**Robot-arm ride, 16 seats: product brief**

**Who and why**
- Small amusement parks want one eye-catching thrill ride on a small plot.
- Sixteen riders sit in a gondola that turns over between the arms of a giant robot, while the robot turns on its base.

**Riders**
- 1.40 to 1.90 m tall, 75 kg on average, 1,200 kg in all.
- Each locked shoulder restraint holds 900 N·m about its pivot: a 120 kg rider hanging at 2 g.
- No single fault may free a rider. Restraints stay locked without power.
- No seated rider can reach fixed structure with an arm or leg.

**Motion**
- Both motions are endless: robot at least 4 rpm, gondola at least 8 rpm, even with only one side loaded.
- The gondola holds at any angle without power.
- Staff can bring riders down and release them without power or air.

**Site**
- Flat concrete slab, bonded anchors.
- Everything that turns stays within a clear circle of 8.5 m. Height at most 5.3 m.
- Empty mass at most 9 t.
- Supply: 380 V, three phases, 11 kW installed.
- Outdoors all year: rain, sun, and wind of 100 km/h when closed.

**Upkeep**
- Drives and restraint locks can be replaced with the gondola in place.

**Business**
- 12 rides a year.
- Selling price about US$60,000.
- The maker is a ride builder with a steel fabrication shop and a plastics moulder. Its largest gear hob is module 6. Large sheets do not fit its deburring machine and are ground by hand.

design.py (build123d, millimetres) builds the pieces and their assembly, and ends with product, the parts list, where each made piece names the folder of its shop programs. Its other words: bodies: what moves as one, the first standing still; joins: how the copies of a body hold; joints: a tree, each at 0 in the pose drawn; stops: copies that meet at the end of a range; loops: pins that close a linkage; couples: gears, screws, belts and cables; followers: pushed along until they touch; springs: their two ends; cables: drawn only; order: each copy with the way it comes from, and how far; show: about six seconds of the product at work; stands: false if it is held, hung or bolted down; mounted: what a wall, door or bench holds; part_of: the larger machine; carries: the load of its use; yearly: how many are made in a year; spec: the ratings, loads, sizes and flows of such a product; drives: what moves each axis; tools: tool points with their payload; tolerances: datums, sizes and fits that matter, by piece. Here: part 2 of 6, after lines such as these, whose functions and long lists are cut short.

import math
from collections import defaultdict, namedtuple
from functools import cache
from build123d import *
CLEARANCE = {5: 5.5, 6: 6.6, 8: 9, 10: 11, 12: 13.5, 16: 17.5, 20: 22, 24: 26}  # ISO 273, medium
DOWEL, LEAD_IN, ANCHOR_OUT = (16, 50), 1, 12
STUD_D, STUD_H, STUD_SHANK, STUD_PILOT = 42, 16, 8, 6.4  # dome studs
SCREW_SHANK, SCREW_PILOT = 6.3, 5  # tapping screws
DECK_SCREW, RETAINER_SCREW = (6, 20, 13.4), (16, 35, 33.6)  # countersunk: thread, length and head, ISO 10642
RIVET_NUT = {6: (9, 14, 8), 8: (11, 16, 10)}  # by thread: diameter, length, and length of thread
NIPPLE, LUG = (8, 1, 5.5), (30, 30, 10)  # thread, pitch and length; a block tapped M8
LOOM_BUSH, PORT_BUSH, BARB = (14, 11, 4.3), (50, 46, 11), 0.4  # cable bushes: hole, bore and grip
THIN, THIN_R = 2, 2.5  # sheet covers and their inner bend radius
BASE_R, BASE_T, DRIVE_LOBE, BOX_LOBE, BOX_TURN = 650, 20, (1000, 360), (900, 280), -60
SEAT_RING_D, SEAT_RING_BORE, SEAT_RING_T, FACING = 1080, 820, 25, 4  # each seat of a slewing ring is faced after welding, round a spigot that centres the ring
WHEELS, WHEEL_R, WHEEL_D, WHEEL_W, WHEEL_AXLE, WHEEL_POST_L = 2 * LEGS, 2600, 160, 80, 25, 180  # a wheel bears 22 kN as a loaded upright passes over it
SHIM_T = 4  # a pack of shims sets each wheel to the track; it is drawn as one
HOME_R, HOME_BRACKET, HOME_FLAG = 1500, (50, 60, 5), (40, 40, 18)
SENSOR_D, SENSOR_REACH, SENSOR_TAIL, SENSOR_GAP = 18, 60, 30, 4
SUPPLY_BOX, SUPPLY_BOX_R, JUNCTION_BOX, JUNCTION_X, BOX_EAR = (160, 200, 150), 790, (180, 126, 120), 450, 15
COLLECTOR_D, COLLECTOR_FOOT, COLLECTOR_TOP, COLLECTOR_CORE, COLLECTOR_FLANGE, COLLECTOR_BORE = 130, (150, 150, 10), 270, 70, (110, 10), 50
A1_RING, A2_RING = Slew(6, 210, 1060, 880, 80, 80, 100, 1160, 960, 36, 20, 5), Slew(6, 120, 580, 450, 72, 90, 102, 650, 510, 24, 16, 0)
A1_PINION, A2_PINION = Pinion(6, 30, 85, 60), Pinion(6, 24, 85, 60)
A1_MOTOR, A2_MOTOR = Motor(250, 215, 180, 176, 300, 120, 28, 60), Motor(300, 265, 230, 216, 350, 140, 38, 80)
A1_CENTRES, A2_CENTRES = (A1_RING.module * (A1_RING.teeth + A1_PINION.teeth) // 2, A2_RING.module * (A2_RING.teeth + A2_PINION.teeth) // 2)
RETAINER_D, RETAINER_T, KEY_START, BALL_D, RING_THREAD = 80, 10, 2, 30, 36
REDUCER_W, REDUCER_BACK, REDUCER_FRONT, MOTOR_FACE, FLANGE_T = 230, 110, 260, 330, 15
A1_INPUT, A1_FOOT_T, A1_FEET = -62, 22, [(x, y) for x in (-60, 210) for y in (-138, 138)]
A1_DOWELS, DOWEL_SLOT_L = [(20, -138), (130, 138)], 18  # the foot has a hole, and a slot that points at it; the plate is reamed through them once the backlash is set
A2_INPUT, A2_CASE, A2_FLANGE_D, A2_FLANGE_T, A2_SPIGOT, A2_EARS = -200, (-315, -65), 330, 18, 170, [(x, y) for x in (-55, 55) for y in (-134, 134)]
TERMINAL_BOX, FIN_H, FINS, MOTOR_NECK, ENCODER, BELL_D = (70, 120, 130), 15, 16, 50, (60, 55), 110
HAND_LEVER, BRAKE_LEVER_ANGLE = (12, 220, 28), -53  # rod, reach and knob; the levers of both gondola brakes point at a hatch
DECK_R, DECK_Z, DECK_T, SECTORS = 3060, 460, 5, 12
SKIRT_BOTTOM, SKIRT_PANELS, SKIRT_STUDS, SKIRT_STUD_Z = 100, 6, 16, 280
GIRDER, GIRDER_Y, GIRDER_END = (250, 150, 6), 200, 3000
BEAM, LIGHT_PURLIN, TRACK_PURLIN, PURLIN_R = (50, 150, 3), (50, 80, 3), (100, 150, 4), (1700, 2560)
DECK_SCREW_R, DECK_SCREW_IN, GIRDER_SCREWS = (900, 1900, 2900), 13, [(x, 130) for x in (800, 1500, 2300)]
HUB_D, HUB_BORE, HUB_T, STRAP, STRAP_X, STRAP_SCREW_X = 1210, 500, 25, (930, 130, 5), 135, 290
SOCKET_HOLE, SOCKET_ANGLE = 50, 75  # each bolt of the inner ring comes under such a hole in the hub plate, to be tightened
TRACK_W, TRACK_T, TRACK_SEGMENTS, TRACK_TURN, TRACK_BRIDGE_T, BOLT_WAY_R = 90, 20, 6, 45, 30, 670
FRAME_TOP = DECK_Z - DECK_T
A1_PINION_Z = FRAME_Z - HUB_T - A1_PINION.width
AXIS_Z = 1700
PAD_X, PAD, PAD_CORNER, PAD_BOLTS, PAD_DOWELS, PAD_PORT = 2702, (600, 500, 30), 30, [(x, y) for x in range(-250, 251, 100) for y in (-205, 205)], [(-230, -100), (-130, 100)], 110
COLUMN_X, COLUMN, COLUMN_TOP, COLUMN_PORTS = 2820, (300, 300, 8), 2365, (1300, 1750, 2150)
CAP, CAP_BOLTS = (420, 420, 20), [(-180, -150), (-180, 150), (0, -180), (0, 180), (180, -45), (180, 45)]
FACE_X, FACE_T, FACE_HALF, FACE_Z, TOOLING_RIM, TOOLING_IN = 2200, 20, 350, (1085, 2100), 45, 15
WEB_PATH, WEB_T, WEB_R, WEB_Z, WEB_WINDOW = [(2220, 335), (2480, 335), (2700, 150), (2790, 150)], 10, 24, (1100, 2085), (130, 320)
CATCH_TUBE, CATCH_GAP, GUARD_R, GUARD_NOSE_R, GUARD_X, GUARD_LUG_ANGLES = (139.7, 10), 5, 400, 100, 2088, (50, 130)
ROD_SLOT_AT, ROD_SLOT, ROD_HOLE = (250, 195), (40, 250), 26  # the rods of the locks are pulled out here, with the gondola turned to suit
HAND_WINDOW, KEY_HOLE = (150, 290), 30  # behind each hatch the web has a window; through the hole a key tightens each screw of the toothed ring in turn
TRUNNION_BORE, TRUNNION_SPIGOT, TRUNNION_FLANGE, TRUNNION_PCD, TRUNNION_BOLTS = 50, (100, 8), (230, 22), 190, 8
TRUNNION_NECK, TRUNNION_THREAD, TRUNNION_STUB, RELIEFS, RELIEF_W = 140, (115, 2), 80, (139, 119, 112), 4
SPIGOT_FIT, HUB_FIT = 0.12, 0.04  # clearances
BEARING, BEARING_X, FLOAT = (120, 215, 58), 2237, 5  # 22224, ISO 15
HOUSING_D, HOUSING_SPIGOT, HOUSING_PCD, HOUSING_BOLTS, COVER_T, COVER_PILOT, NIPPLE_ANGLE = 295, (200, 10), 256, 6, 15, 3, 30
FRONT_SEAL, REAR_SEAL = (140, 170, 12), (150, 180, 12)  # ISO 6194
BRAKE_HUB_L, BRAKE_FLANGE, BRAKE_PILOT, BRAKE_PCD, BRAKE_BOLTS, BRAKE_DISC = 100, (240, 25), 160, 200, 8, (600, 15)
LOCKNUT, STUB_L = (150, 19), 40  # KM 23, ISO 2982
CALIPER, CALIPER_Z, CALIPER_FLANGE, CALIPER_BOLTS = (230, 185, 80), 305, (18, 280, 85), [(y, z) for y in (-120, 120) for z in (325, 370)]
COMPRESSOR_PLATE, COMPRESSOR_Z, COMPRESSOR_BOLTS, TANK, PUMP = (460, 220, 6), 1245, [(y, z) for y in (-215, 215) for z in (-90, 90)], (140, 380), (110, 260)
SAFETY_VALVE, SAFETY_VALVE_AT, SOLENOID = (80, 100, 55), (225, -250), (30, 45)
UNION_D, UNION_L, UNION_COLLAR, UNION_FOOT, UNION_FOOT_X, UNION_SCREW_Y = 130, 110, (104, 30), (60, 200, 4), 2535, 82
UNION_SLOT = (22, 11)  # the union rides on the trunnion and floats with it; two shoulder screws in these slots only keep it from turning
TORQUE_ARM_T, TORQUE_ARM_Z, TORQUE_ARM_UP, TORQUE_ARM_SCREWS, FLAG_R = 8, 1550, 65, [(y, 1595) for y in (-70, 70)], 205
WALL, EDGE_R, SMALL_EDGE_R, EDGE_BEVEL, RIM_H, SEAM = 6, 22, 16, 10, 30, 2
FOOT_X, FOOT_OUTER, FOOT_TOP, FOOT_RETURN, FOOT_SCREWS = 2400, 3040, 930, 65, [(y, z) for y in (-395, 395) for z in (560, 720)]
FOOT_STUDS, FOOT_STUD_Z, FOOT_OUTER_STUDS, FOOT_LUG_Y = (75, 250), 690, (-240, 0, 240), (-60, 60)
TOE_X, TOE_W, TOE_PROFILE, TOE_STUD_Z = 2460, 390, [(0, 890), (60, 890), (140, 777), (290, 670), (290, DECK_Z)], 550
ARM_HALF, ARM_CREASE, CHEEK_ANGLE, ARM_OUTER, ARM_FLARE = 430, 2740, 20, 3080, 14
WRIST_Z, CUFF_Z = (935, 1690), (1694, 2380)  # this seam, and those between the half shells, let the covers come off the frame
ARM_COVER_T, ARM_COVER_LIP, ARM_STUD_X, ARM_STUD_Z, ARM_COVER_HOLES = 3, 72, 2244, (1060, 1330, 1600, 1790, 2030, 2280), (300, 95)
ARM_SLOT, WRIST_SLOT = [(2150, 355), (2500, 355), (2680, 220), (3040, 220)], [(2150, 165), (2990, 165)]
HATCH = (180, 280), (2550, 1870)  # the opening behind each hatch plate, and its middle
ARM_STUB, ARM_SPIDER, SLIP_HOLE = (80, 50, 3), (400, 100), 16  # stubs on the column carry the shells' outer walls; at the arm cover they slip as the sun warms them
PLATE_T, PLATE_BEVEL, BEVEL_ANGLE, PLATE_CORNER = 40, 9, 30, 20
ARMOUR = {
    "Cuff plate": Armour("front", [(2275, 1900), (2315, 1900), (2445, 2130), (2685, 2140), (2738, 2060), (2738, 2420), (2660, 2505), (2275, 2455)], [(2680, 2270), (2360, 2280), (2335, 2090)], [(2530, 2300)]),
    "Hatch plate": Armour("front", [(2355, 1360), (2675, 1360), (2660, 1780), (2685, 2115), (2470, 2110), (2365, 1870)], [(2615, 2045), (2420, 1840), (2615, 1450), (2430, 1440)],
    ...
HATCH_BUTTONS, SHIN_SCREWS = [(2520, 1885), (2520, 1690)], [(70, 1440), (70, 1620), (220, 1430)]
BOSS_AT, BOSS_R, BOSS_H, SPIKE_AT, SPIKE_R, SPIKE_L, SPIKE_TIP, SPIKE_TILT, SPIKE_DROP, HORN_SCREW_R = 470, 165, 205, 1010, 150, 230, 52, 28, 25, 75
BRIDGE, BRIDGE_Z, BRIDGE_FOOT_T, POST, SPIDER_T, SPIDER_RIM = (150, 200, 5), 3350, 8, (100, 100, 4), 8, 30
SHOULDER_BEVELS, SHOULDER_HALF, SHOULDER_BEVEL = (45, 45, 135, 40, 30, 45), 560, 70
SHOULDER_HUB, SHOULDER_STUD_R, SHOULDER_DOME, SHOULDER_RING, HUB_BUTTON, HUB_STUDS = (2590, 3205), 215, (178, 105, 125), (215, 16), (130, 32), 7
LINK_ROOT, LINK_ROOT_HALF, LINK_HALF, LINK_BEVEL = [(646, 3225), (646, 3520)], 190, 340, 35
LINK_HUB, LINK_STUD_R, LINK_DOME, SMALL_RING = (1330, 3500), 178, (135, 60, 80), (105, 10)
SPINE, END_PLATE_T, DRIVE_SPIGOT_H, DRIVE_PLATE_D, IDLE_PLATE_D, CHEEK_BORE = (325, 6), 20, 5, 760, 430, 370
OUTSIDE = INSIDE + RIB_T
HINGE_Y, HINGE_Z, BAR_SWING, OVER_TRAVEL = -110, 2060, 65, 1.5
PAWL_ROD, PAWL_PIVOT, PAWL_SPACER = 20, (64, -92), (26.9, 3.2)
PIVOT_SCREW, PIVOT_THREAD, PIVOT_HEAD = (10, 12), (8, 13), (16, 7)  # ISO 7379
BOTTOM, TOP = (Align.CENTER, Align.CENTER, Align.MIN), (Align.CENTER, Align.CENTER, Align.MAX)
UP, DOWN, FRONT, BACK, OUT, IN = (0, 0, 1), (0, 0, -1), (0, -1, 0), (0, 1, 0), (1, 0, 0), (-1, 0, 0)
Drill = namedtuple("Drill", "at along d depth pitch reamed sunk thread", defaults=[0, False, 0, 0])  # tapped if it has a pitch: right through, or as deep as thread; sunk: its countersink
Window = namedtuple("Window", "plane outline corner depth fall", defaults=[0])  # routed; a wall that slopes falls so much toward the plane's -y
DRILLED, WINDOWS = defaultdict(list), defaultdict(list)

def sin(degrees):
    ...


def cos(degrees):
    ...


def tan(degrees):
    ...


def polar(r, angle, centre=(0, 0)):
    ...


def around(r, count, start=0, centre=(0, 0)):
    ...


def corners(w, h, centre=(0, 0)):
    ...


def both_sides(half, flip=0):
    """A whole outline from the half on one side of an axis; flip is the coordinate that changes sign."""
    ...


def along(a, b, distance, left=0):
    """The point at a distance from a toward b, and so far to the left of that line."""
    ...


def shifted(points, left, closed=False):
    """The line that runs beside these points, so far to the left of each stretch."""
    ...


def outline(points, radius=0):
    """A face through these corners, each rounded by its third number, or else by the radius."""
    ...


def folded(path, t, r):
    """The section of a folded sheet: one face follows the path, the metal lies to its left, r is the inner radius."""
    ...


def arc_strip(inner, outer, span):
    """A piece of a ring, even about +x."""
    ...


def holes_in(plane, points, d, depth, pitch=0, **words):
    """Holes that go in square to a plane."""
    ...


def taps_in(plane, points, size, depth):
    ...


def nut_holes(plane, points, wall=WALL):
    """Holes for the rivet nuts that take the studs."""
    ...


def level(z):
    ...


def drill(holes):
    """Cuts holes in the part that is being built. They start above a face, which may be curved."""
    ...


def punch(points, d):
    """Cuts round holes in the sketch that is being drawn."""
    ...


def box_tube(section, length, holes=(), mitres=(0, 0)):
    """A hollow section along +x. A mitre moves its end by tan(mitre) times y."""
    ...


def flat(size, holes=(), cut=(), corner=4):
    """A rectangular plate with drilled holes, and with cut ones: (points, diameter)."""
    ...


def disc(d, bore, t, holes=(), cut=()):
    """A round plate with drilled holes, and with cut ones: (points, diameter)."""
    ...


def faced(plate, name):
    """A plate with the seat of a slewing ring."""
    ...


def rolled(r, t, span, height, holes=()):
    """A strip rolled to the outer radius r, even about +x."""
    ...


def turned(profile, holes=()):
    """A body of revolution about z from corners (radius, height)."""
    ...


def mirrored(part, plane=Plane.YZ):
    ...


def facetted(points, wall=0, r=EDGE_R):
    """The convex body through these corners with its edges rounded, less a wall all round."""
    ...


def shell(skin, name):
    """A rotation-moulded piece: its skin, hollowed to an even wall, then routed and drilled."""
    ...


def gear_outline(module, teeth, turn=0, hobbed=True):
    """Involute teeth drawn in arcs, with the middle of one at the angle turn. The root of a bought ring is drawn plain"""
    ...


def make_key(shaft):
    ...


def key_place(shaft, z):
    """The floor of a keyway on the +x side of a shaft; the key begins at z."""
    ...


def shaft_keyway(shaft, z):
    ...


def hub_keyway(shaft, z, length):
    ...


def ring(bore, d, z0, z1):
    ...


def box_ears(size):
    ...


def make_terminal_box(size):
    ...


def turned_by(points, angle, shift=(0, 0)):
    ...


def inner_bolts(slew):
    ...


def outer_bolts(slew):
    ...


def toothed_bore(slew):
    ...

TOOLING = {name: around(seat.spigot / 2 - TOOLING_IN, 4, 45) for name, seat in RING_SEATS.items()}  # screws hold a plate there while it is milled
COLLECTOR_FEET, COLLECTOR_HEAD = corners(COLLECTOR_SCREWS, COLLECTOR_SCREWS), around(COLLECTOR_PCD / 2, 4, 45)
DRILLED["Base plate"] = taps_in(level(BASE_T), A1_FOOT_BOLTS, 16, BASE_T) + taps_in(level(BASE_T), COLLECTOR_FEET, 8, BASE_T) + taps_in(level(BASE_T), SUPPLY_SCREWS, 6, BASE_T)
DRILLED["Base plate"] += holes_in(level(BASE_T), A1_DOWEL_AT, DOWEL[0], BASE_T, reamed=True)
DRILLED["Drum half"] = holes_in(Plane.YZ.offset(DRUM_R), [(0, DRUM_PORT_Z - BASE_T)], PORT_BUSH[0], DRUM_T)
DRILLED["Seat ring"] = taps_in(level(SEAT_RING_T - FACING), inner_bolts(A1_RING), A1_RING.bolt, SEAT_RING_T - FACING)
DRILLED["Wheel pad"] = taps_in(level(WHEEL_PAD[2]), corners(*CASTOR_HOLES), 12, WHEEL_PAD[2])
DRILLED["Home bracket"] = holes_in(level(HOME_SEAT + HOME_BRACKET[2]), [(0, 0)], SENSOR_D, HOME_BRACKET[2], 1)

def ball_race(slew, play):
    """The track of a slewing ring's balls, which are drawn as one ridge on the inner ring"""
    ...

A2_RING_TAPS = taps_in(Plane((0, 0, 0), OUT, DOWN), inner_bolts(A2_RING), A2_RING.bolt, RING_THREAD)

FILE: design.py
@cache
def make_inner_ring(slew):
    with BuildPart() as inner:
        add(turned([(slew.bore / 2, LEAD_IN), (slew.bore / 2 + LEAD_IN, 0), *ring(slew.bore, slew.race - 2, 0, slew.inner_h)[1:]]))
        ball_race(slew, 0)
        drill(A2_RING_TAPS if slew is A2_RING else holes_in(level(slew.inner_h), inner_bolts(slew), CLEARANCE[slew.bolt], slew.inner_h))
    return inner.part


@cache
def make_toothed_ring(slew):
    with BuildPart() as outer:
        with BuildSketch(level(slew.total_h)):
            add(gear_outline(slew.module, slew.teeth, 180 / slew.teeth, hobbed=False))
            punch([(0, 0)], toothed_bore(slew))
            punch(outer_bolts(slew), CLEARANCE[slew.bolt])
        extrude(amount=-slew.outer_h)
        with Locations((0, 0, slew.total_h)):
            Cone(toothed_bore(slew) / 2, toothed_bore(slew) / 2 + LEAD_IN, LEAD_IN, align=TOP, mode=Mode.SUBTRACT)
        ball_race(slew, 0.05)
    return outer.part


def pinion_blank(size):
    bore, tip = size.bore / 2, size.module * (size.teeth + 2) / 2
    return [(bore + LEAD_IN, 0), (tip, 0), (tip, size.width), (bore + LEAD_IN, size.width), (bore, size.width - LEAD_IN), (bore, LEAD_IN)]


def pinion(size):
    with BuildPart() as gear:
        extrude(gear_outline(size.module, size.teeth), size.width)
        Cylinder(size.bore / 2, size.width, align=BOTTOM, mode=Mode.SUBTRACT)
        with Locations(Plane.XY, Plane((0, 0, size.width), OUT, DOWN)):
            Cone(size.bore / 2 + LEAD_IN, size.bore / 2, LEAD_IN, align=BOTTOM, mode=Mode.SUBTRACT)
        hub_keyway(size.bore, 0, size.width)
    return gear.part


@cache
def make_turntable_pinion():
    return pinion(A1_PINION)


@cache
def make_gondola_pinion():
    return pinion(A2_PINION)


DRILLED["Pinion retainer"] = holes_in(level(RETAINER_T), [(0, 0)], CLEARANCE[16], RETAINER_T, sunk=RETAINER_SCREW[2])


@cache
def make_pinion_retainer():
    return disc(RETAINER_D, 0, RETAINER_T, DRILLED["Pinion retainer"])


# A reducer stands about its output shaft: z = 0 is the pinion's seat, and the motor lies toward +x
Drive = namedtuple("Drive", "slew pinion motor input_z case")
A1, A2 = Drive(A1_RING, A1_PINION, A1_MOTOR, A1_INPUT, (BASE_T - A1_PINION_Z, -5)), Drive(A2_RING, A2_PINION, A2_MOTOR, A2_INPUT, A2_CASE)
A2_PINION_X = OUTSIDE + END_PLATE_T + 4 + A2_PINION.width
A2_FLANGE_Z = A2_PINION_X - FACE_X - FACE_T


def motor_face(drive):
    return Plane((MOTOR_FACE, 0, drive.input_z), FRONT if drive is A1 else DOWN, OUT)


def motor_bolts(motor):
    return around(motor.pcd / 2, 4, 45)


def motor_taps(drive):
    return taps_in(motor_face(drive), motor_bolts(drive.motor), 12, FLANGE_T)


def output_profile(drive, play):
    """The output shaft within its case, with the wheel that it carries."""
    r, low = drive.pinion.bore / 2 + 10 + play, drive.case[0] + 15
    return [(0, low - play), (r + 15, low - play), (r + 15, drive.input_z + 35 + play), (r, drive.input_z + 35 + play), (r, 0)]


def input_profile(drive, play):
    """The input shaft, from the motor's face inward to the output wheel."""
    r, tip = drive.motor.shaft / 2 + 12 + play, drive.pinion.bore / 2 + 25.3 - MOTOR_FACE
    return [(0, tip - 30 * play), (15 + play, tip - 30 * play), (15 + play, -150 - play), (r + 10, -150 - play), (r + 10, -110 + play), (r, -110 + play), (r, -6 + 12 * play)]


@cache
def make_reducer_case(axis):
    drive = {"A1": A1, "A2": A2}[axis]
    (low, high), face = drive.case, motor_face(drive)
    with BuildPart() as case:
        extrude(level(low) * outline(both_sides([(-REDUCER_BACK, -REDUCER_W / 2, 100), (REDUCER_FRONT, -REDUCER_W / 2, 15)], 1)), high - low)
        with Locations(face):
            Cylinder(BELL_D / 2, MOTOR_FACE - REDUCER_FRONT, align=TOP)
            Cylinder(drive.motor.flange / 2, FLANGE_T, align=TOP)
            Cylinder(drive.motor.spigot / 2, 5, align=TOP, mode=Mode.SUBTRACT)
        if drive is A1:
            with Locations((sum(x for x, y in A1_FEET) / 4, 0, low)):
                add(flat((REDUCER_FRONT + 70, REDUCER_W + 90, A1_FOOT_T), corner=15))
            drill(holes_in(level(low + A1_FOOT_T), A1_FEET, CLEARANCE[16], A1_FOOT_T))
            hole, slot = map(Vector, A1_DOWELS)
            with BuildSketch(level(low)):
                with Locations(hole):
                    Circle(DOWEL[0] / 2)
                with Locations(slot):
                    SlotOverall(DOWEL_SLOT_L, DOWEL[0], rotation=(slot - hole).get_angle(Vector(OUT)))
            extrude(amount=A1_FOOT_T, mode=Mode.SUBTRACT)
        else:
            add(turned([(0, high), (A2_SPIGOT / 2, high), (A2_SPIGOT / 2, A2_FLANGE_Z - A2_FLANGE_T), (A2_FLANGE_D / 2, A2_FLANGE_Z - A2_FLANGE_T), (A2_FLANGE_D / 2, A2_FLANGE_Z),
                        (A2_SPIGOT / 2 - 0.05, A2_FLANGE_Z), (A2_SPIGOT / 2 - 0.05, A2_FLANGE_Z + 10), (0, A2_FLANGE_Z + 10)]))
            drill(holes_in(level(A2_FLANGE_Z), A2_EARS, CLEARANCE[16], A2_FLANGE_T))
        drill(motor_taps(drive))
        add(turned([*output_profile(drive, 0.1), (0, 0)]), mode=Mode.SUBTRACT)
        with Locations(face):
            add(turned([*input_profile(drive, 0.1), (0, -4.8)]), mode=Mode.SUBTRACT)
    return case.part


def shaft_tap(drive):
    return taps_in(level(drive.pinion.width - 1), [(0, 0)], 16, RING_THREAD)


@cache
def make_reducer_output(axis):
    drive = {"A1": A1, "A2": A2}[axis]
    r, end = drive.pinion.bore / 2, shaft_tap(drive)[0].at.Z
    with BuildPart() as shaft:
        add(turned([*output_profile(drive, 0), (r, 0), (r, end - LEAD_IN), (r - LEAD_IN, end), (0, end)], shaft_tap(drive)))
        shaft_keyway(drive.pinion.bore, KEY_START)
    return shaft.part


@cache
def make_reducer_input(axis):
    drive = {"A1": A1, "A2": A2}[axis]
    r, depth = drive.motor.shaft / 2, drive.motor.shaft_l + 2
    with BuildPart() as shaft:
        add(turned([*input_profile(drive, 0), (r, -6), (r, -depth), (0, -depth)]))
        hub_keyway(drive.motor.shaft, -depth, depth)
    return shaft.part


# A motor stands on its flange, with its shaft toward -z
def rotor_profile(motor, play):
    r, core = motor.shaft / 2 + play, motor.frame * 0.27 + play
    return [(r, -5), (r, 60 - play), (core, 60 - play), (core, motor.length - 60 + play), (r, motor.length - 60 + play), (r, motor.length - 5 + play), (0, motor.length - 5 + play)]


def terminals(motor):
    return Vector((motor.frame + TERMINAL_BOX[0]) / 2, 0, motor.length * 0.55)


@cache
def make_motor_stator(motor):
    with BuildPart() as stator:
        add(disc(motor.flange, 0, FLANGE_T, cut=[(motor_bolts(motor), CLEARANCE[12])]))
        Cylinder(motor.spigot / 2 - 0.02, 4, align=TOP)
        Cylinder(motor.frame / 2, motor.length, align=BOTTOM)
        with BuildSketch(level(FLANGE_T + MOTOR_NECK)):
            with PolarLocations(motor.frame / 2, FINS):
                Rectangle(2 * FIN_H, 5)
        extrude(amount=motor.length - FLANGE_T - MOTOR_NECK)
        with Locations(terminals(motor) - Vector(10, 0, 0)):
            Box(TERMINAL_BOX[0] + 20, *TERMINAL_BOX[1:])
        add(turned([(0, -5), *rotor_profile(motor, 0.1)]), mode=Mode.SUBTRACT)
    return stator.part


@cache
def make_motor_rotor(motor):
    r = motor.shaft / 2
    with BuildPart() as rotor:
        add(turned([(0, -motor.shaft_l), (r - LEAD_IN, -motor.shaft_l), (r, LEAD_IN - motor.shaft_l), *rotor_profile(motor, 0)[1:]]))
        with Locations(key_place(motor.shaft, KEY_START - motor.shaft_l)):
            add(make_key(motor.shaft))
    return rotor.part


def hand_lever(root):
    """The lever that frees a brake without power; it stands on the plane root."""
    d, reach, knob = HAND_LEVER
    with Locations(root):
        Cylinder(d / 2, reach, align=BOTTOM)
    with Locations(root.offset(reach)):
        Sphere(knob / 2)


@cache
def make_motor_brake(motor):
    """The spring-applied brake and the fan, in their cowl."""
    r = motor.frame / 2 + FIN_H
    with BuildPart() as brake:
        add(turned([(0, motor.length), (r, motor.length), (r, motor.length + motor.brake - 20), (r - 20, motor.length + motor.brake), (0, motor.length + motor.brake)]))
        if motor is A2_MOTOR:
            hand_lever(Plane((0, 0, motor.length + motor.brake / 7), z_dir=polar(1, BRAKE_LEVER_ANGLE)))
    return brake.part


@cache
def make_motor_encoder():
    return turned([(0, 0), (ENCODER[0] / 2, 0), (ENCODER[0] / 2, ENCODER[1]), (0, ENCODER[1])])


# ---------------------------------------------------------------- turntable
SECTOR, GIRDER_SIDE, SKIRT_R = 360 // SECTORS, GIRDER_Y + GIRDER[0] / 2, DECK_R - THIN
BEAM_END, BEAM_ANGLES = math.sqrt(SKIRT_R ** 2 - (BEAM[0] / 2) ** 2), range(SECTOR, 180, SECTOR)
STRAP_SCREWS, JUNCTION_SCREWS = [(x, y) for x in (-STRAP_SCREW_X, STRAP_SCREW_X) for y in (-STRAP[1] / 4, STRAP[1] / 4)], turned_by(box_ears(JUNCTION_BOX), 0, (JUNCTION_X, 0))
DRILLED["Hub plate"] = (taps_in(level(HUB_T), outer_bolts(A1_RING), A1_RING.bolt, HUB_T) + taps_in(level(HUB_T), STRAP_SCREWS, 8, HUB_T)
                        + taps_in(level(HUB_T), JUNCTION_SCREWS, 6, HUB_T))
DRILLED["Girder"] = taps_in(level(GIRDER[1] / 2), [(GIRDER_END + side * x, y - GIRDER_Y) for x, y in GIRDER_SCREWS for side in (-1, 1)], 6, GIRDER[2])
BEAM_SCREWS = [(r, side * DECK_SCREW_IN) for r in DECK_SCREW_R for side in (-1, 1)]


def beam_start(angle):
    return GIRDER_SIDE / sin(angle)


for angle in BEAM_ANGLES:
    DRILLED[f"Beam {angle}"] = holes_in(level(BEAM[1] / 2), [(r - beam_start(angle), y) for r, y in BEAM_SCREWS], RIVET_NUT[6][0], BEAM[2])


@cache
def make_hub_plate():
    return faced(disc(HUB_D, HUB_BORE, HUB_T, DRILLED["Hub plate"], [(around(A1_RING.inner_pcd / 2, 2, SOCKET_ANGLE), SOCKET_HOLE)]), "Hub plate")


@cache
def make_girder():
    return box_tube(GIRDER, 2 * GIRDER_END, DRILLED["Girder"])


def deck_beam(angle):
    """A radial beam, mitred to the side of the girder."""
    return box_tube(BEAM, BEAM_END - beam_start(angle), DRILLED[f"Beam {angle}"], (angle - 90, 0))


@cache
def make_beam_30():
    return deck_beam(30)


@cache
def make_beam_60():
    return deck_beam(60)


@cache
def make_beam_90():
    return deck_beam(90)


@cache
def make_beam_120():
    return deck_beam(120)


@cache
def make_beam_150():
    return deck_beam(150)


def purlin_reach(r, side):
    """From the middle line of a bay to the side of the beam or girder that bounds it."""
    return r * tan(SECTOR / 2) - side / cos(SECTOR / 2)


def purlin(section, r, side):
    return box_tube(section, purlin_reach(r, side) + purlin_reach(r, BEAM[0] / 2), mitres=(SECTOR / 2, -SECTOR / 2))


@cache
def make_inner_purlin():
    return purlin(LIGHT_PURLIN, PURLIN_R[0], BEAM[0] / 2)


@cache
def make_short_inner_purlin():
    return purlin(LIGHT_PURLIN, PURLIN_R[0], GIRDER_SIDE)


@cache
def make_outer_purlin():
    return purlin(TRACK_PURLIN, PURLIN_R[1], BEAM[0] / 2)


@cache
def make_short_outer_purlin():
    return purlin(TRACK_PURLIN, PURLIN_R[1], GIRDER_SIDE)


@cache
def make_track_segment():
    with BuildPart() as track:
        extrude(arc_strip(WHEEL_R - TRACK_W / 2, WHEEL_R + TRACK_W / 2, 360 / TRACK_SEGMENTS), TRACK_T)
    return track.part


@cache
def make_track_bridge():
    """Backs the track between the girders, under an upright."""
    with BuildPart() as bridge:
        Box(2 * GIRDER_Y - GIRDER[0], TRACK_W, TRACK_BRIDGE_T, align=BOTTOM)
    return bridge.part


@cache
def make_home_flag():
    return flat(HOME_FLAG)


@cache
def make_collector_strap():
    def here(points):
        return turned_by(points, 0, (-STRAP_X, 0))
    return flat(STRAP, cut=[(here([(0, 0)]), COLLECTOR_BORE), (here(COLLECTOR_HEAD + JUNCTION_SCREWS), CLEARANCE[6]), (here(STRAP_SCREWS), CLEARANCE[8])])


EDGE_SCREWS = [(r, DECK_SCREW_IN) for r in DECK_SCREW_R], turned_by([(r, -DECK_SCREW_IN) for r in DECK_SCREW_R], SECTOR)
for name, screws in (("Deck sector", EDGE_SCREWS[0] + EDGE_SCREWS[1]), ("Notched deck sector", GIRDER_SCREWS + EDGE_SCREWS[1]),
                     ("Notched deck sector mirrored", [(x, -y) for x, y in GIRDER_SCREWS + EDGE_SCREWS[1]])):
    DRILLED[name] = holes_in(level(DECK_T), screws, CLEARANCE[6], DECK_T, sunk=DECK_SCREW[2])


def deck_sector(holes, notched=False):
    """A plate from the angle 0 to the next beam, with a joint of 1 mm to its neighbours"""
    with BuildPart() as sector:
        with BuildSketch():
            add(outline([(*p, 1) for p in shifted([(0, 0), (2 * DECK_R, 0), polar(2 * DECK_R, SECTOR)], 0.5, closed=True)]))
            Circle(DECK_R, mode=Mode.INTERSECT)
            if notched:
                with Locations((PAD_X, 0)):
                    RectangleRounded(PAD[0] + 2, PAD[1] + 2, PAD_CORNER, mode=Mode.SUBTRACT)
        extrude(amount=DECK_T)
        drill(holes)
    return sector.part


@cache
def make_deck_sector():
    return deck_sector(DRILLED["Deck sector"])


@cache
def make_notched_deck_sector():
    return deck_sector(DRILLED["Notched deck sector"], notched=True)


@cache
def make_notched_deck_sector_mirrored():
    return mirrored(make_notched_deck_sector(), Plane.XZ)


SKIRT_SPAN = 360 / SKIRT_PANELS
SKIRT_STUD_HOLES = [Drill(Vector(*polar(DECK_R, a), SKIRT_STUD_Z - SKIRT_BOTTOM), Vector(polar(-1, a)), STUD_PILOT, THIN)
                    for a in [SKIRT_SPAN * ((k + 0.5) / SKIRT_STUDS - 0.5) for k in range(SKIRT_STUDS)]]


@cache
def make_skirt_panel():
    return rolled(DECK_R, THIN, SKIRT_SPAN, FRAME_TOP - SKIRT_BOTTOM, SKIRT_STUD_HOLES)


# ---------------------------------------------------------------- uprights
PAD_TOP, PORT = level(PAD[2]), [([(COLUMN_X - PAD_X, 0)], PAD_PORT)]
FOOT_Z = FRAME_TOP + PAD[2] + SHIM_T
COLUMN_Z, FACE_BACK = FOOT_Z + PAD[2], FACE_X + FACE_T
DOWEL_HOLES = holes_in(PAD_TOP, PAD_DOWELS, DOWEL[0], PAD[2], reamed=True)  # reamed through foot and pad, once the uprights are shimmed into line
DRILLED["Upright foot"] = DOWEL_HOLES + holes_in(PAD_TOP, PAD_BOLTS, CLEARANCE[24], PAD[2])
DRILLED["Upright pad"] = DOWEL_HOLES + taps_in(PAD_TOP, PAD_BOLTS, 24, PAD[2])
DRILLED["Column"] = (holes_in(level(COLUMN[1] / 2), [(z - COLUMN_Z, 0) for z in COLUMN_PORTS], PORT_BUSH[0], COLUMN[2])
                     + taps_in(level(COLUMN[1] / 2), [(z - COLUMN_Z, y) for y, z in TORQUE_ARM_SCREWS], 8, COLUMN[2]))
DRILLED["Column cap"] = taps_in(level(CAP[2]), CAP_BOLTS, 16, CAP[2])
# A face plate is drawn as seen from the column, from the gondola's axis
FACE_TOP, PINION_AT, COMPRESSOR_AT = level(FACE_T), (0, -A2_CENTRES), (0, COMPRESSOR_Z - AXIS_Z)
EAR_BOLTS, HOUSING_SCREWS = turned_by([(y, x) for x, y in A2_EARS], 0, PINION_AT), around(HOUSING_PCD / 2, HOUSING_BOLTS)
GUARD_LUG_R = math.sqrt((GUARD_R - THIN) ** 2 - (LUG[1] / 2 - 4) ** 2) - LUG[0] / 2
GUARD_SCREWS = [polar(GUARD_LUG_R, side * angle - 90) for side in (-1, 1) for angle in GUARD_LUG_ANGLES]
VALVE_SCREWS, KEY_HOLE_AT = turned_by(box_ears(SAFETY_VALVE), 0, SAFETY_VALVE_AT), (ROD_SLOT_AT[0], math.sqrt((A2_RING.outer_pcd / 2) ** 2 - ROD_SLOT_AT[0] ** 2))
DRILLED["Tapped lug"] = taps_in(level(LUG[2]), [(0, 0)], 8, LUG[2])
DRILLED["Drive face plate"] = taps_in(FACE_TOP, EAR_BOLTS, 16, FACE_T) + holes_in(FACE_TOP, GUARD_SCREWS, CLEARANCE[10], FACE_T)
DRILLED["Idle face plate"] = (taps_in(FACE_TOP, HOUSING_SCREWS, 16, FACE_T) + taps_in(FACE_TOP, CALIPER_BOLTS, 16, FACE_T)
                              + taps_in(FACE_TOP, turned_by(COMPRESSOR_BOLTS, 0, COMPRESSOR_AT), 8, FACE_T) + taps_in(FACE_TOP, VALVE_SCREWS, 6, FACE_T))
# Bores that locate a spigot, H7: their middle and diameter
BORED = {"Drive face plate": (PINION_AT, A2_SPIGOT), "Idle face plate": ((0, 0), HOUSING_SPIGOT[0]), "Idle plate": ((0, 0), TRUNNION_SPIGOT[0]), "Brake disc": ((0, 0), BRAKE_PILOT)}
for name, (at, d) in BORED.items():
    TOOLING[name] = TOOLING.get(name, []) + around(d / 2 + TOOLING_RIM, 4, 45, at)
for name, t in (("Seat ring", SEAT_RING_T), ("Hub plate", HUB_T), ("Drive face plate", FACE_T), ("Idle face plate", FACE_T), ("Drive plate", END_PLATE_T + DRIVE_SPIGOT_H),
                ("Idle plate", END_PLATE_T), ("Brake disc", BRAKE_DISC[1])):
    DRILLED[name] += holes_in(level(t), TOOLING[name], CLEARANCE[6], t)


@cache
def make_upright_pad():
    return flat(PAD, DRILLED["Upright pad"], PORT, PAD_CORNER)


@cache
def make_upright_shim():
    """A pack of shims brings both pivots onto one line; it is drawn as one"""
    return flat((*PAD[:2], SHIM_T), cut=[*PORT, (PAD_BOLTS + PAD_DOWELS, CLEARANCE[24])], corner=PAD_CORNER)


@cache
def make_upright_foot():
    return flat(PAD, DRILLED["Upright foot"], PORT, PAD_CORNER)


@cache
def make_column():
    return box_tube(COLUMN, COLUMN_TOP - COLUMN_Z, DRILLED["Column"])


@cache
def make_column_cap():
    return flat(CAP, DRILLED["Column cap"], corner=PAD_CORNER)


@cache
def make_tapped_lug():
    return flat(LUG, DRILLED["Tapped lug"])


@cache
def make_web():
    """Ties the face plate to the column; its windows give a hand to the drive and the brakes, and a way to the rods of the locks."""
    height, (bend, end) = WEB_Z[1] - WEB_Z[0], WEB_PATH[1:3]
    slant = Plane((*along(bend, end, math.dist(bend, end) * (bend[1] - ROD_SLOT_AT[0]) / (bend[1] - end[1])), 0), Vector(end) - Vector(bend), (Vector(end) - Vector(bend)).cross(Vector(UP)))
    with BuildPart() as web:
        extrude(folded(WEB_PATH, WEB_T, WEB_R), height / 2, both=True)
        with BuildSketch(Plane.XZ.offset(-WEB_PATH[0][1])):
            with Locations([((WEB_PATH[0][0] + WEB_PATH[1][0]) / 2, side * height / 4) for side in (-1, 1)]):
                SlotOverall(WEB_WINDOW[1], WEB_WINDOW[0], rotation=90)
        with BuildSketch(slant):
            with Locations([(0, side * (AXIS_Z + ROD_SLOT_AT[1] - sum(WEB_Z) / 2)) for side in (-1, 1)]):
                SlotOverall(HAND_WINDOW[1], HAND_WINDOW[0], rotation=90)
        extrude(amount=-WEB_T, mode=Mode.SUBTRACT)
    return web.part


def rod_slot(z, mode):
    with Locations((ROD_SLOT_AT[0], ROD_SLOT_AT[1] + z)):
        SlotOverall(ROD_SLOT[1], ROD_SLOT[0], rotation=90, mode=mode)


def face_plate(name, cut=(), slotted=False):
    with BuildPart() as plate:
        with BuildSketch():
            add(outline(both_sides([(FACE_HALF, z - AXIS_Z) for z in FACE_Z]), PAD_CORNER))
            for points, d in [([BORED[name][0]], BORED[name][1]), *cut]:
                punch(points, d)
            if slotted:
                rod_slot(0, Mode.SUBTRACT)
        extrude(amount=FACE_T)
        drill(DRILLED[name])
    return plate.part


@cache
def make_drive_face_plate():
    return faced(face_plate("Drive face plate", [([(0, 0)], CATCH_TUBE[0] + 2 * CATCH_GAP), (inner_bolts(A2_RING), CLEARANCE[16]), ([KEY_HOLE_AT], KEY_HOLE)]), "Drive face plate")


@cache
def make_idle_face_plate():
    return face_plate("Idle face plate", slotted=True)


GUARD_W = FACE_X - ARM_COVER_T - GUARD_X


@cache
def make_gear_guard():
    """Half the band round the toothed ring and its pinion, which lies toward +x."""
    turn = math.degrees(math.acos((GUARD_R - GUARD_NOSE_R) / A2_CENTRES))
    with BuildPart() as guard:
        with BuildSketch():
            with BuildLine():
                for less in (0, THIN):
                    wide, nose = CenterArc((0, 0), GUARD_R - less, turn, 180 - turn), CenterArc((A2_CENTRES, 0), GUARD_NOSE_R - less, 0, turn)
                    Line(nose @ 1, wide @ 0)
                Line((-GUARD_R, 0), (THIN - GUARD_R, 0))
                Line((A2_CENTRES + GUARD_NOSE_R, 0), (A2_CENTRES + GUARD_NOSE_R - THIN, 0))
            make_face()
        extrude(amount=GUARD_W / 2, both=True)
    return guard.part


# ---------------------------------------------------------------- the idle pivot; its pieces are drawn along z, which is the gondola's axis
TRUNNION_X = OUTSIDE + END_PLATE_T
HUB_X = BEARING_X + BEARING[2]
NUT_X, COVER_X = HUB_X + BRAKE_HUB_L, HUB_X + FLOAT + COVER_PILOT
STUB_X, DISC_X = NUT_X + LOCKNUT[1] + 2, NUT_X - BRAKE_DISC[1]
TRUNNION_END, TRUNNION_KEY_X = STUB_X + STUB_L, HUB_X + 5
TRUNNION_SCREWS, DISC_SCREWS = around(TRUNNION_PCD / 2, TRUNNION_BOLTS, 180 / TRUNNION_BOLTS), around(BRAKE_PCD / 2, BRAKE_BOLTS, 180 / BRAKE_BOLTS)


def stepped(steps, start, lead_ins=()):
    """The corners of one side of a turned piece, from its diameters and where each ends; a lead-in chamfers the corner at that place."""
    points = [p for (d, end), begin in zip(steps, [start, *[end for d, end in steps]]) for p in ((d / 2, begin), (d / 2, end))]
    chamfered = []
    for before, (r, z), after in zip([None, *points], points, [*points[1:], None]):
        radial = dict(lead_ins).get((2 * r, z))
        if radial is None:
            chamfered.append((r, z))
        elif after and after[0] == r:
            chamfered += [(r + radial, z), (r, z + LEAD_IN)]
        else:
            chamfered += [(r, z - LEAD_IN), (r + radial, z)]
    return chamfered


def shaft_side(steps, start, ends=()):
    return stepped(steps, start, [(corner, -LEAD_IN) for corner in ends])


def bore_side(steps, start, ends=()):
    return stepped(steps, start, [(corner, LEAD_IN) for corner in ends])

def from_x(x, sides):
    return [[(r, z - x) for r, z in side] for side in sides]


SPIGOT_X = TRUNNION_X - TRUNNION_SPIGOT[1]
SHOULDERS = (TRUNNION_X + TRUNNION_FLANGE[1], BEARING_X, NUT_X - 1)  # of the trunnion; a relief lies at each, for the wheel or the thread
# Each turned piece: its outside and its bore, both from its first end to its last
TURNED = {
    "Trunnion": from_x(TRUNNION_X, (
        shaft_side([(TRUNNION_SPIGOT[0] - SPIGOT_FIT, TRUNNION_X), (TRUNNION_FLANGE[0], SHOULDERS[0]), (RELIEFS[0], SHOULDERS[0] + RELIEF_W), (TRUNNION_NECK, SHOULDERS[1]),
                    (RELIEFS[1], SHOULDERS[1] + RELIEF_W), (BEARING[0], SHOULDERS[2]), (RELIEFS[2], SHOULDERS[2] + RELIEF_W), (TRUNNION_THREAD[0], STUB_X), (TRUNNION_STUB, TRUNNION_END)], SPIGOT_X,
                   [(TRUNNION_SPIGOT[0] - SPIGOT_FIT, SPIGOT_X), (TRUNNION_NECK, SHOULDERS[1]), (BEARING[0], SHOULDERS[2]), (TRUNNION_THREAD[0], STUB_X), (TRUNNION_STUB, TRUNNION_END)]),
        bore_side([(TRUNNION_BORE, TRUNNION_END)], SPIGOT_X, [(TRUNNION_BORE, SPIGOT_X), (TRUNNION_BORE, TRUNNION_END)]))),
    "Bearing housing": from_x(FACE_BACK, (
        shaft_side([(HOUSING_SPIGOT[0] - SPIGOT_FIT, FACE_BACK), (HOUSING_D, COVER_X)], FACE_BACK - HOUSING_SPIGOT[1], [(HOUSING_SPIGOT[0] - SPIGOT_FIT, FACE_BACK - HOUSING_SPIGOT[1])]),
        bore_side([(FRONT_SEAL[1], FACE_BACK - HOUSING_SPIGOT[1] + FRONT_SEAL[2]), (TRUNNION_NECK + 10, BEARING_X - FLOAT), (BEARING[1], COVER_X)], FACE_BACK - HOUSING_SPIGOT[1],
                  [(FRONT_SEAL[1], FACE_BACK - HOUSING_SPIGOT[1]), (BEARING[1], COVER_X)]))),
    "Bearing cover": from_x(COVER_X, (
        shaft_side([(BEARING[1] - SPIGOT_FIT, COVER_X), (HOUSING_D, COVER_X + COVER_T)], COVER_X - COVER_PILOT, [(BEARING[1] - SPIGOT_FIT, COVER_X - COVER_PILOT)]),
        bore_side([(REAR_SEAL[0] + 10, COVER_X + COVER_T - REAR_SEAL[2]), (REAR_SEAL[1], COVER_X + COVER_T)], COVER_X - COVER_PILOT, [(REAR_SEAL[1], COVER_X + COVER_T)]))),
    "Brake hub": from_x(HUB_X, (
        shaft_side([(REAR_SEAL[0], DISC_X - BRAKE_FLANGE[1]), (BRAKE_FLANGE[0], DISC_X), (BRAKE_PILOT - SPIGOT_FIT, NUT_X)], HUB_X, [(REAR_SEAL[0], HUB_X), (BRAKE_PILOT - SPIGOT_FIT, NUT_X)]),
        bore_side([(BEARING[0] + HUB_FIT, NUT_X)], HUB_X, [(BEARING[0] + HUB_FIT, x) for x in (HUB_X, NUT_X)]))),
}
DRILLED["Trunnion"] = holes_in(level(TRUNNION_FLANGE[1]), TRUNNION_SCREWS, CLEARANCE[16], TRUNNION_FLANGE[1])
GREASE_WAY = holes_in(Plane((*polar(HOUSING_D / 2, NIPPLE_ANGLE), BEARING_X + BEARING[2] / 2 - FACE_BACK), z_dir=polar(1, NIPPLE_ANGLE)), [(0, 0)], NIPPLE[0], (HOUSING_D - BEARING[1]) / 2, NIPPLE[1], thread=10)
DRILLED["Bearing housing"] = holes_in(level(COVER_X - FACE_BACK), HOUSING_SCREWS, CLEARANCE[16], COVER_X - FACE_BACK) + GREASE_WAY
DRILLED["Bearing cover"] = holes_in(level(COVER_T), HOUSING_SCREWS, CLEARANCE[16], COVER_T)
DISC_HOLES = holes_in(level(BRAKE_DISC[1]), DISC_SCREWS, CLEARANCE[12], BRAKE_DISC[1])
DRILLED["Brake disc"] += DISC_HOLES
DRILLED["Brake hub"] = taps_in(level(DISC_X - HUB_X), DISC_SCREWS, 12, BRAKE_FLANGE[1])


def lathe_piece(name):
    outside, bore = TURNED[name]
    return turned([*outside, *bore[::-1]], DRILLED[name])


@cache
def make_trunnion():
    with BuildPart() as trunnion:
        add(lathe_piece("Trunnion"))
        shaft_keyway(BEARING[0], TRUNNION_KEY_X - TRUNNION_X)
    return trunnion.part


@cache
def make_bearing_housing():
    return lathe_piece("Bearing housing")


@cache
def make_bearing_cover():
    return lathe_piece("Bearing cover")


@cache
def make_brake_hub():
    with BuildPart() as hub:
        add(lathe_piece("Brake hub"))
        hub_keyway(BEARING[0], 0, BRAKE_HUB_L)
    return hub.part


@cache
def make_brake_disc():
    return disc(BRAKE_DISC[0], BRAKE_PILOT, BRAKE_DISC[1], DRILLED["Brake disc"], [(both_sides([(HINGE_Y + PAWL_PIVOT[0], HINGE_Z + PAWL_PIVOT[1] - AXIS_Z)]), ROD_HOLE)])


def roller_path(play):
    """The sphere on which the rollers of the idle bearing run; they are drawn with its inner ring"""
    with Locations((0, 0, BEARING[2] / 2)):
        Sphere(BEARING[1] * 0.45 + play, mode=Mode.SUBTRACT if play else Mode.INTERSECT)


@cache
def make_bearing_inner_ring():
    with BuildPart() as inner:
        add(turned([(BEARING[0] / 2, 0), (REAR_SEAL[0] / 2, 0), (BEARING[1] / 2, 10), (BEARING[1] / 2, BEARING[2] - 10), (REAR_SEAL[0] / 2, BEARING[2]), (BEARING[0] / 2, BEARING[2])]))
        roller_path(0)
    return inner.part


@cache
def make_bearing_outer_ring():
    with BuildPart() as outer:
        add(turned(ring(BEARING[0], BEARING[1], 0, BEARING[2])))
        roller_path(0.05)
    return outer.part


@cache
def make_locknut():
    with BuildPart() as nut:
        add(turned(ring(TRUNNION_THREAD[0], LOCKNUT[0], 0, LOCKNUT[1])))
        with PolarLocations(LOCKNUT[0] / 2, 4):
            Box(10, 12, LOCKNUT[1], align=BOTTOM, mode=Mode.SUBTRACT)
    return nut.part


@cache
def make_caliper():
    """Drawn from the back of the face plate, at the gondola's axis, along x."""
    (length, w, h), throat = CALIPER, DISC_X - FACE_BACK + BRAKE_DISC[1] / 2
    corner = (Align.MIN, Align.CENTER, Align.MIN)
    with BuildPart() as caliper:
        with Locations((0, 0, CALIPER_Z)):
            Box(*CALIPER_FLANGE, align=corner)
            Box(length, w, h, align=corner)
        with Locations((throat - 45, 0, CALIPER_Z - h + 10)):
            Box(length - throat + 45, w * 0.75, h, align=corner)
        with Locations(Plane((length, 0, CALIPER_Z + 5), z_dir=OUT)):
            Cylinder(w * 0.4, h, align=BOTTOM)
        hand_lever(Plane((length + h / 2, 0, CALIPER_Z + 5), z_dir=BACK))
        with Locations((throat, 0, CALIPER_Z)):
            Box(BRAKE_DISC[1] + 2, w, h, align=TOP, mode=Mode.SUBTRACT)
        drill(holes_in(Plane.YZ.offset(CALIPER_FLANGE[0]), CALIPER_BOLTS, CLEARANCE[16], CALIPER_FLANGE[0]))
    return caliper.part


@cache
def make_compressor():
    """Tank, pump and valves on their plate."""
    with BuildPart() as unit:
        add(flat(COMPRESSOR_PLATE, cut=[(COMPRESSOR_BOLTS, CLEARANCE[8])]))
        for (d, length), y, z in ((TANK, -20, TANK[0] / 2), (PUMP, 20, TANK[0] + PUMP[0] / 2 - 15)):
            with Locations(Plane((0, y, z), z_dir=OUT)):
                add(turned(both_sides([(0, length / 2), (d / 4, length / 2), (d / 2, length / 2 - d / 6)], 1)))
        with Locations((0, 75, 0)):
            Box(120, 60, 70, align=BOTTOM)
    return unit.part


@cache
def make_safety_valve():
    """Two valves in series, each with its solenoid."""
    with BuildPart() as valve:
        add(make_terminal_box(SAFETY_VALVE))
        with Locations([(side * SAFETY_VALVE[0] / 4, SAFETY_VALVE[1] / 4, SAFETY_VALVE[2]) for side in (-1, 1)]):
            Cylinder(SOLENOID[0] / 2, SOLENOID[1], align=BOTTOM)
    return valve.part


UNION_SCREWS, UNION_Z = [(UNION_FOOT_X, side * UNION_SCREW_Y) for side in (-1, 1)], TORQUE_ARM_Z + (PIVOT_SCREW[1] - UNION_FOOT[2]) / 2 - AXIS_Z
UNION_TAP = taps_in(Plane((UNION_COLLAR[0] / 2, 0, -UNION_COLLAR[1] / 2), z_dir=OUT), [(0, 0)], 8, (UNION_COLLAR[0] - TRUNNION_STUB) / 2)
SENSOR_X = NUT_X + HOME_FLAG[2] + SENSOR_GAP + SENSOR_REACH
COLUMN_FACE = COLUMN_X - COLUMN[0] / 2
TORQUE_ARM_HOLES = [Drill(Vector(COLUMN_FACE - TORQUE_ARM_T, y, z), Vector(OUT), CLEARANCE[10], TORQUE_ARM_T) for y, z in TORQUE_ARM_SCREWS]  # wide, to set the union true
DRILLED["Torque arm"] = taps_in(level(TORQUE_ARM_Z), UNION_SCREWS, 8, TORQUE_ARM_T) + holes_in(Plane.YZ.offset(SENSOR_X), [(0, AXIS_Z - FLAG_R)], SENSOR_D, TORQUE_ARM_T, 1)


def union_core(play):
    r = TRUNNION_STUB / 2 + play
    return [(r, 1), (r, 12 - play), (r + 8, 12 - play), (r + 8, UNION_L - 8 + play), (0, UNION_L - 8 + play)]


@cache
def make_union_rotor():
    """Drawn from the end of the trunnion, on which its collar sits."""
    (d, length), r = UNION_COLLAR, TRUNNION_STUB / 2 + 0.02
    return turned([(0, 0), (r, 0), (r, -length), (d / 2, -length), (d / 2, 4), (TRUNNION_STUB / 2, 4), *union_core(0)[1:]], UNION_TAP)


@cache
def make_union_stator():
    foot = Plane((-UNION_Z, 0, UNION_FOOT_X - TRUNNION_END), UP, IN)
    with BuildPart() as stator:
        with Locations((0, 0, 6)):
            Cylinder(UNION_D / 2, UNION_L, align=BOTTOM)
        with Locations(foot):
            add(flat(UNION_FOOT))
            Box(UNION_FOOT[0], 60, -UNION_Z, align=BOTTOM)
        with BuildSketch(foot):
            with Locations([(0, y) for x, y in UNION_SCREWS]):
                SlotOverall(*UNION_SLOT)
        extrude(amount=UNION_FOOT[2], mode=Mode.SUBTRACT)
        add(turned([(0, 1), *union_core(0.1)]), mode=Mode.SUBTRACT)
    return stator.part


@cache
def make_torque_arm():
    """A shelf on the column that keeps the union from turning, and holds the home switch."""
    near, far = COLUMN_FACE - TORQUE_ARM_T, SENSOR_X - TORQUE_ARM_T
    path = [(near, TORQUE_ARM_Z + TORQUE_ARM_UP), (near, TORQUE_ARM_Z), (far, TORQUE_ARM_Z), (far, AXIS_Z - FLAG_R - 30)]
    with BuildPart() as arm:
        extrude(Plane.XZ * folded(path, TORQUE_ARM_T, TORQUE_ARM_T * 1.25), UNION_FOOT[1] / 2, both=True)
        drill(DRILLED["Torque arm"] + TORQUE_ARM_HOLES)
    return arm.part


# ---------------------------------------------------------------- the figure
ARM_INNER = FACE_X
ARM_FACES = {"front": Plane.XZ.offset(ARM_HALF), "pad": Plane.XZ.offset(ARM_HALF + PLATE_T), "link": Plane.XZ.offset(LINK_HALF), "shoulder": Plane.XZ.offset(SHOULDER_HALF),
             "cheek": Plane((ARM_CREASE, -ARM_HALF, 0), (cos(CHEEK_ANGLE), sin(CHEEK_ANGLE), 0), (sin(CHEEK_ANGLE), -cos(CHEEK_ANGLE), 0)),
             "outer": Plane((ARM_OUTER, 0, WRIST_Z[0]), BACK, (cos(ARM_FLARE), 0, -sin(ARM_FLARE)))}


def arm_plan(inner, outer):
    """The plan of the forearm or foot, anticlockwise from its inner front corner."""
    return both_sides([(inner, -ARM_HALF), (ARM_CREASE, -ARM_HALF), (outer, -ARM_HALF + (outer - ARM_CREASE) * tan(CHEEK_ANGLE))], flip=1)


def arm_outer(z):
    return ARM_OUTER + (z - WRIST_Z[0]) * tan(ARM_FLARE)


def behind(holes):
    """The same holes on the back of the figure."""
    return [h._replace(at=Vector(h.at.X, -h.at.Y, h.at.Z), along=Vector(h.along.X, -h.along.Y, h.along.Z)) for h in holes]


def side_facet(a, b):
    """The outward plane of a facet that runs across the figure, from a to b (x, z), anticlockwise as seen from the front."""
    way = Vector(b[0] - a[0], 0, b[1] - a[1]).normalized()
    return Plane((a[0], 0, a[1]), way, (way.Z, 0, -way.X))


FOOT_PLAN = arm_plan(FOOT_X + THIN, FOOT_OUTER)
FOOT_STUD_HOLES = holes_in(ARM_FACES["cheek"], [(s, FOOT_STUD_Z) for s in FOOT_STUDS], STUD_PILOT, THIN)
FOOT_STUD_HOLES += behind(FOOT_STUD_HOLES) + holes_in(Plane.YZ.offset(FOOT_OUTER), [(y, FOOT_STUD_Z) for y in FOOT_OUTER_STUDS], STUD_PILOT, THIN)
FOOT_LUGS = [(y, COLUMN_Z + LUG[1] / 2) for y in FOOT_LUG_Y]
FOOT_SCREW_HOLES = [Drill(Vector(FOOT_X + THIN, y, z), Vector(OUT), STUD_PILOT, THIN) for y, z in FOOT_SCREWS]


@cache
def make_foot_cover():
    lip = (FOOT_X + THIN, FOOT_RETURN - ARM_HALF)
    with BuildPart() as cover:
        extrude(level(DECK_Z) * folded([lip, *FOOT_PLAN, (lip[0], -lip[1])], THIN, THIN_R), FOOT_TOP - DECK_Z)
        drill(FOOT_STUD_HOLES + FOOT_SCREW_HOLES)
    return cover.part


@cache
def make_foot_panel():
    middle = (DECK_Z + FOOT_TOP) / 2
    return flat((2 * ARM_HALF, FOOT_TOP - DECK_Z, THIN), cut=[([(y, z - middle) for y, z in FOOT_SCREWS + FOOT_LUGS], CLEARANCE[8])])


TOE_L = TOE_PROFILE[-1][0]
TOE_SIDE_HOLES = [Drill(Vector(side * TOE_W / 2, -y, TOE_STUD_Z), Vector(-side, 0, 0), STUD_PILOT, THIN) for side in (-1, 1) for y in (TOE_L * 0.25, TOE_L * 0.8)]
TOE_FRONT_HOLES = holes_in(Plane.XZ.offset(TOE_L), [(k * TOE_W * 0.4, TOE_STUD_Z) for k in (-1, 0, 1)], STUD_PILOT, THIN)
TOE_PATH = [(-y, z) for y, z in TOE_PROFILE]


@cache
def make_toe_block():
    edge = shifted(TOE_PATH, THIN)
    with BuildPart() as toe:
        extrude(level(DECK_Z) * folded(both_sides([(TOE_W / 2, -TOE_L), (TOE_W / 2, 0)]), THIN, THIN_R), FOOT_TOP - DECK_Z)
        extrude(Plane.YZ * outline([(THIN, edge[0][1]), *[(*p, THIN_R + 1) for p in edge[1:-1]], edge[-1], (THIN, DECK_Z)]), TOE_W, both=True, mode=Mode.INTERSECT)
        drill(TOE_SIDE_HOLES)
    return toe.part


@cache
def make_toe_cap():
    with BuildPart() as cap:
        extrude(Plane.YZ * folded(TOE_PATH, THIN, THIN_R), TOE_W / 2, both=True)
        drill(TOE_FRONT_HOLES)
    return cap.part


def horn_screws(at):
    return around(HORN_SCREW_R, 3, 90, (0, at))


def arm_holes():
    """All that is drilled in the forearm: holes for the studs' rivet nuts, for the studs that go into a spider, and for the screws that come from inside."""
    front = nut_holes(ARM_FACES["front"], [(ARM_STUD_X, z) for z in ARM_STUD_Z]) + holes_in(ARM_FACES["cheek"], SHIN_SCREWS, CLEARANCE[6], WALL)
    outer = holes_in(ARM_FACES["outer"], horn_screws(BOSS_AT) + horn_screws(SPIKE_AT), CLEARANCE[8], WALL)
    for plate in ARMOUR.values():
        (outer if plate.face == "outer" else front).extend(nut_holes(ARM_FACES["front" if plate.face == "pad" else plate.face], plate.fixed))
        outer += holes_in(ARM_FACES["outer"], plate.through, CLEARANCE[8], WALL)
    return front + behind(front) + outer


ROUTED = EDGE_R + WALL  # a window that runs round an edge is cut so deep from both faces
SLOT_HALF, SLOT_STEP = ARM_SLOT[0][1], FACE_Z[0] - 10
for name, (low, high), floor_slot in (("Wrist shell", WRIST_Z, WRIST_SLOT), ("Cuff shell", CUFF_Z, ARM_SLOT)):
    neck = [(floor_slot[0][1], low - 30), (floor_slot[0][1], SLOT_STEP), (SLOT_HALF, SLOT_STEP)] if floor_slot is WRIST_SLOT else [(SLOT_HALF, low - 30)]
    inner_wall = Plane((ARM_INNER, 0, high + 30), FRONT, -ARM_FACES["outer"].z_dir)  # it is cut while the shell lies on its outer face
    mouth = [(y, (z - high - 30) * cos(ARM_FLARE)) for y, z in both_sides([*neck, (SLOT_HALF, high + 30)])]
    DRILLED[name] = [h for h in arm_holes() if low < h.at.Z < high]
    WINDOWS[name] = [Window(level(high), both_sides(ARM_SLOT, 1), 15, ROUTED), Window(Plane((0, 0, low), OUT, DOWN), both_sides(floor_slot, 1), 15, ROUTED),
                     Window(inner_wall, mouth, 15, (high - low + 60) * sin(ARM_FLARE) + ROUTED + 3, tan(ARM_FLARE))]
HATCH_FACES = [ARM_FACES["front"], Plane((0, ARM_HALF, 0), OUT, BACK)]
WINDOWS["Cuff shell"][2:2] = [Window(face, corners(*HATCH[0], (HATCH[1][0], face.y_dir.Z * HATCH[1][1])), 15, WALL + 2) for face in HATCH_FACES]


def forearm_skin(heights, wall):
    return facetted([(x, y, z) for z in heights for x, y in arm_plan(ARM_INNER, arm_outer(z))], wall)


def wrist_skin(wall):
    return forearm_skin(WRIST_Z, wall)


def cuff_skin(wall):
    return forearm_skin(CUFF_Z, wall)


@cache
def make_wrist_shell():
    return shell(wrist_skin, "Wrist shell")


@cache
def make_cuff_shell():
    return shell(cuff_skin, "Cuff shell")


ARM_COVER_STUDS = holes_in(ARM_FACES["front"].offset(ARM_COVER_T), [(ARM_STUD_X, z) for z in ARM_STUD_Z], SLIP_HOLE, ARM_COVER_T)
ARM_COVER_STUDS += behind(ARM_COVER_STUDS)


@cache
def make_arm_cover():
    """Closes the forearm toward the gondola; its lips are screwed to the shells."""
    x, y = FACE_X - ARM_COVER_T, ARM_HALF + ARM_COVER_T
    with BuildPart() as cover:
        extrude(level(WRIST_Z[0]) * folded(both_sides([(x + ARM_COVER_LIP, y), (x, y)], 1), ARM_COVER_T, ARM_COVER_T), CUFF_Z[1] - WRIST_Z[0])
        with BuildSketch(Plane.YZ.offset(x)):
            for z, r in zip((AXIS_Z, AXIS_Z - A2_CENTRES), ARM_COVER_HOLES):
                with Locations((0, z)):
                    Circle(r)
            with Locations([(y, AXIS_Z + z) for y, z in GUARD_SCREWS]):
                Circle(CLEARANCE[10] / 2)
            rod_slot(AXIS_Z, Mode.ADD)
        extrude(amount=ARM_COVER_T, mode=Mode.SUBTRACT)
        drill(ARM_COVER_STUDS)
    return cover.part


# The back of the spider behind each shell's outer wall
ARM_SPIDERS = {name: ARM_FACES["outer"].offset(-WALL - SPIDER_T).from_local_coords((0, ARMOUR[plate].through[0][1])) for name, plate in (("Wrist", "Boss plate"), ("Cuff", "Spike plate"))}
COLUMN_BACK = COLUMN_X + COLUMN[0] / 2
DRILLED["Arm spider"] = taps_in(level(SPIDER_T), [(y, 0) for plate in ARMOUR.values() for y, _ in plate.through], 8, SPIDER_T)


def arm_stub(name):
    return box_tube(ARM_STUB, ARM_SPIDERS[name].X - COLUMN_BACK, mitres=(0, ARM_FLARE))


@cache
def make_wrist_stub():
    return arm_stub("Wrist")


@cache
def make_cuff_stub():
    return arm_stub("Cuff")


@cache
def make_arm_spider():
    return flat((*ARM_SPIDER, SPIDER_T), DRILLED["Arm spider"])


PLATE_TOP = level(PLATE_T)
for name, plate in ARMOUR.items():
    DRILLED[name] = holes_in(PLATE_TOP, [*plate.fixed, *plate.through], CLEARANCE[8], PLATE_T) + holes_in(PLATE_TOP, plate.ornaments, STUD_PILOT, PLATE_T)
DRILLED["Hatch plate"] += holes_in(PLATE_TOP, HATCH_BUTTONS, STUD_PILOT, PLATE_T)
DRILLED["Wrist guard"] += holes_in(PLATE_TOP, ARMOUR["Wrist pad"].fixed, CLEARANCE[8], PLATE_T)
DRILLED["Shin plate"] += holes_in(PLATE_TOP, SHIN_SCREWS, SCREW_PILOT, PLATE_T)
DRILLED["Boss plate"] += holes_in(PLATE_TOP, horn_screws(BOSS_AT), CLEARANCE[8], PLATE_T)
DRILLED["Spike plate"] += holes_in(PLATE_TOP, horn_screws(SPIKE_AT), CLEARANCE[8], PLATE_T)
LINK_STUDS, SHOULDER_STUDS = around(LINK_STUD_R, HUB_STUDS, 90, LINK_HUB), around(SHOULDER_STUD_R, HUB_STUDS, 90, SHOULDER_HUB)
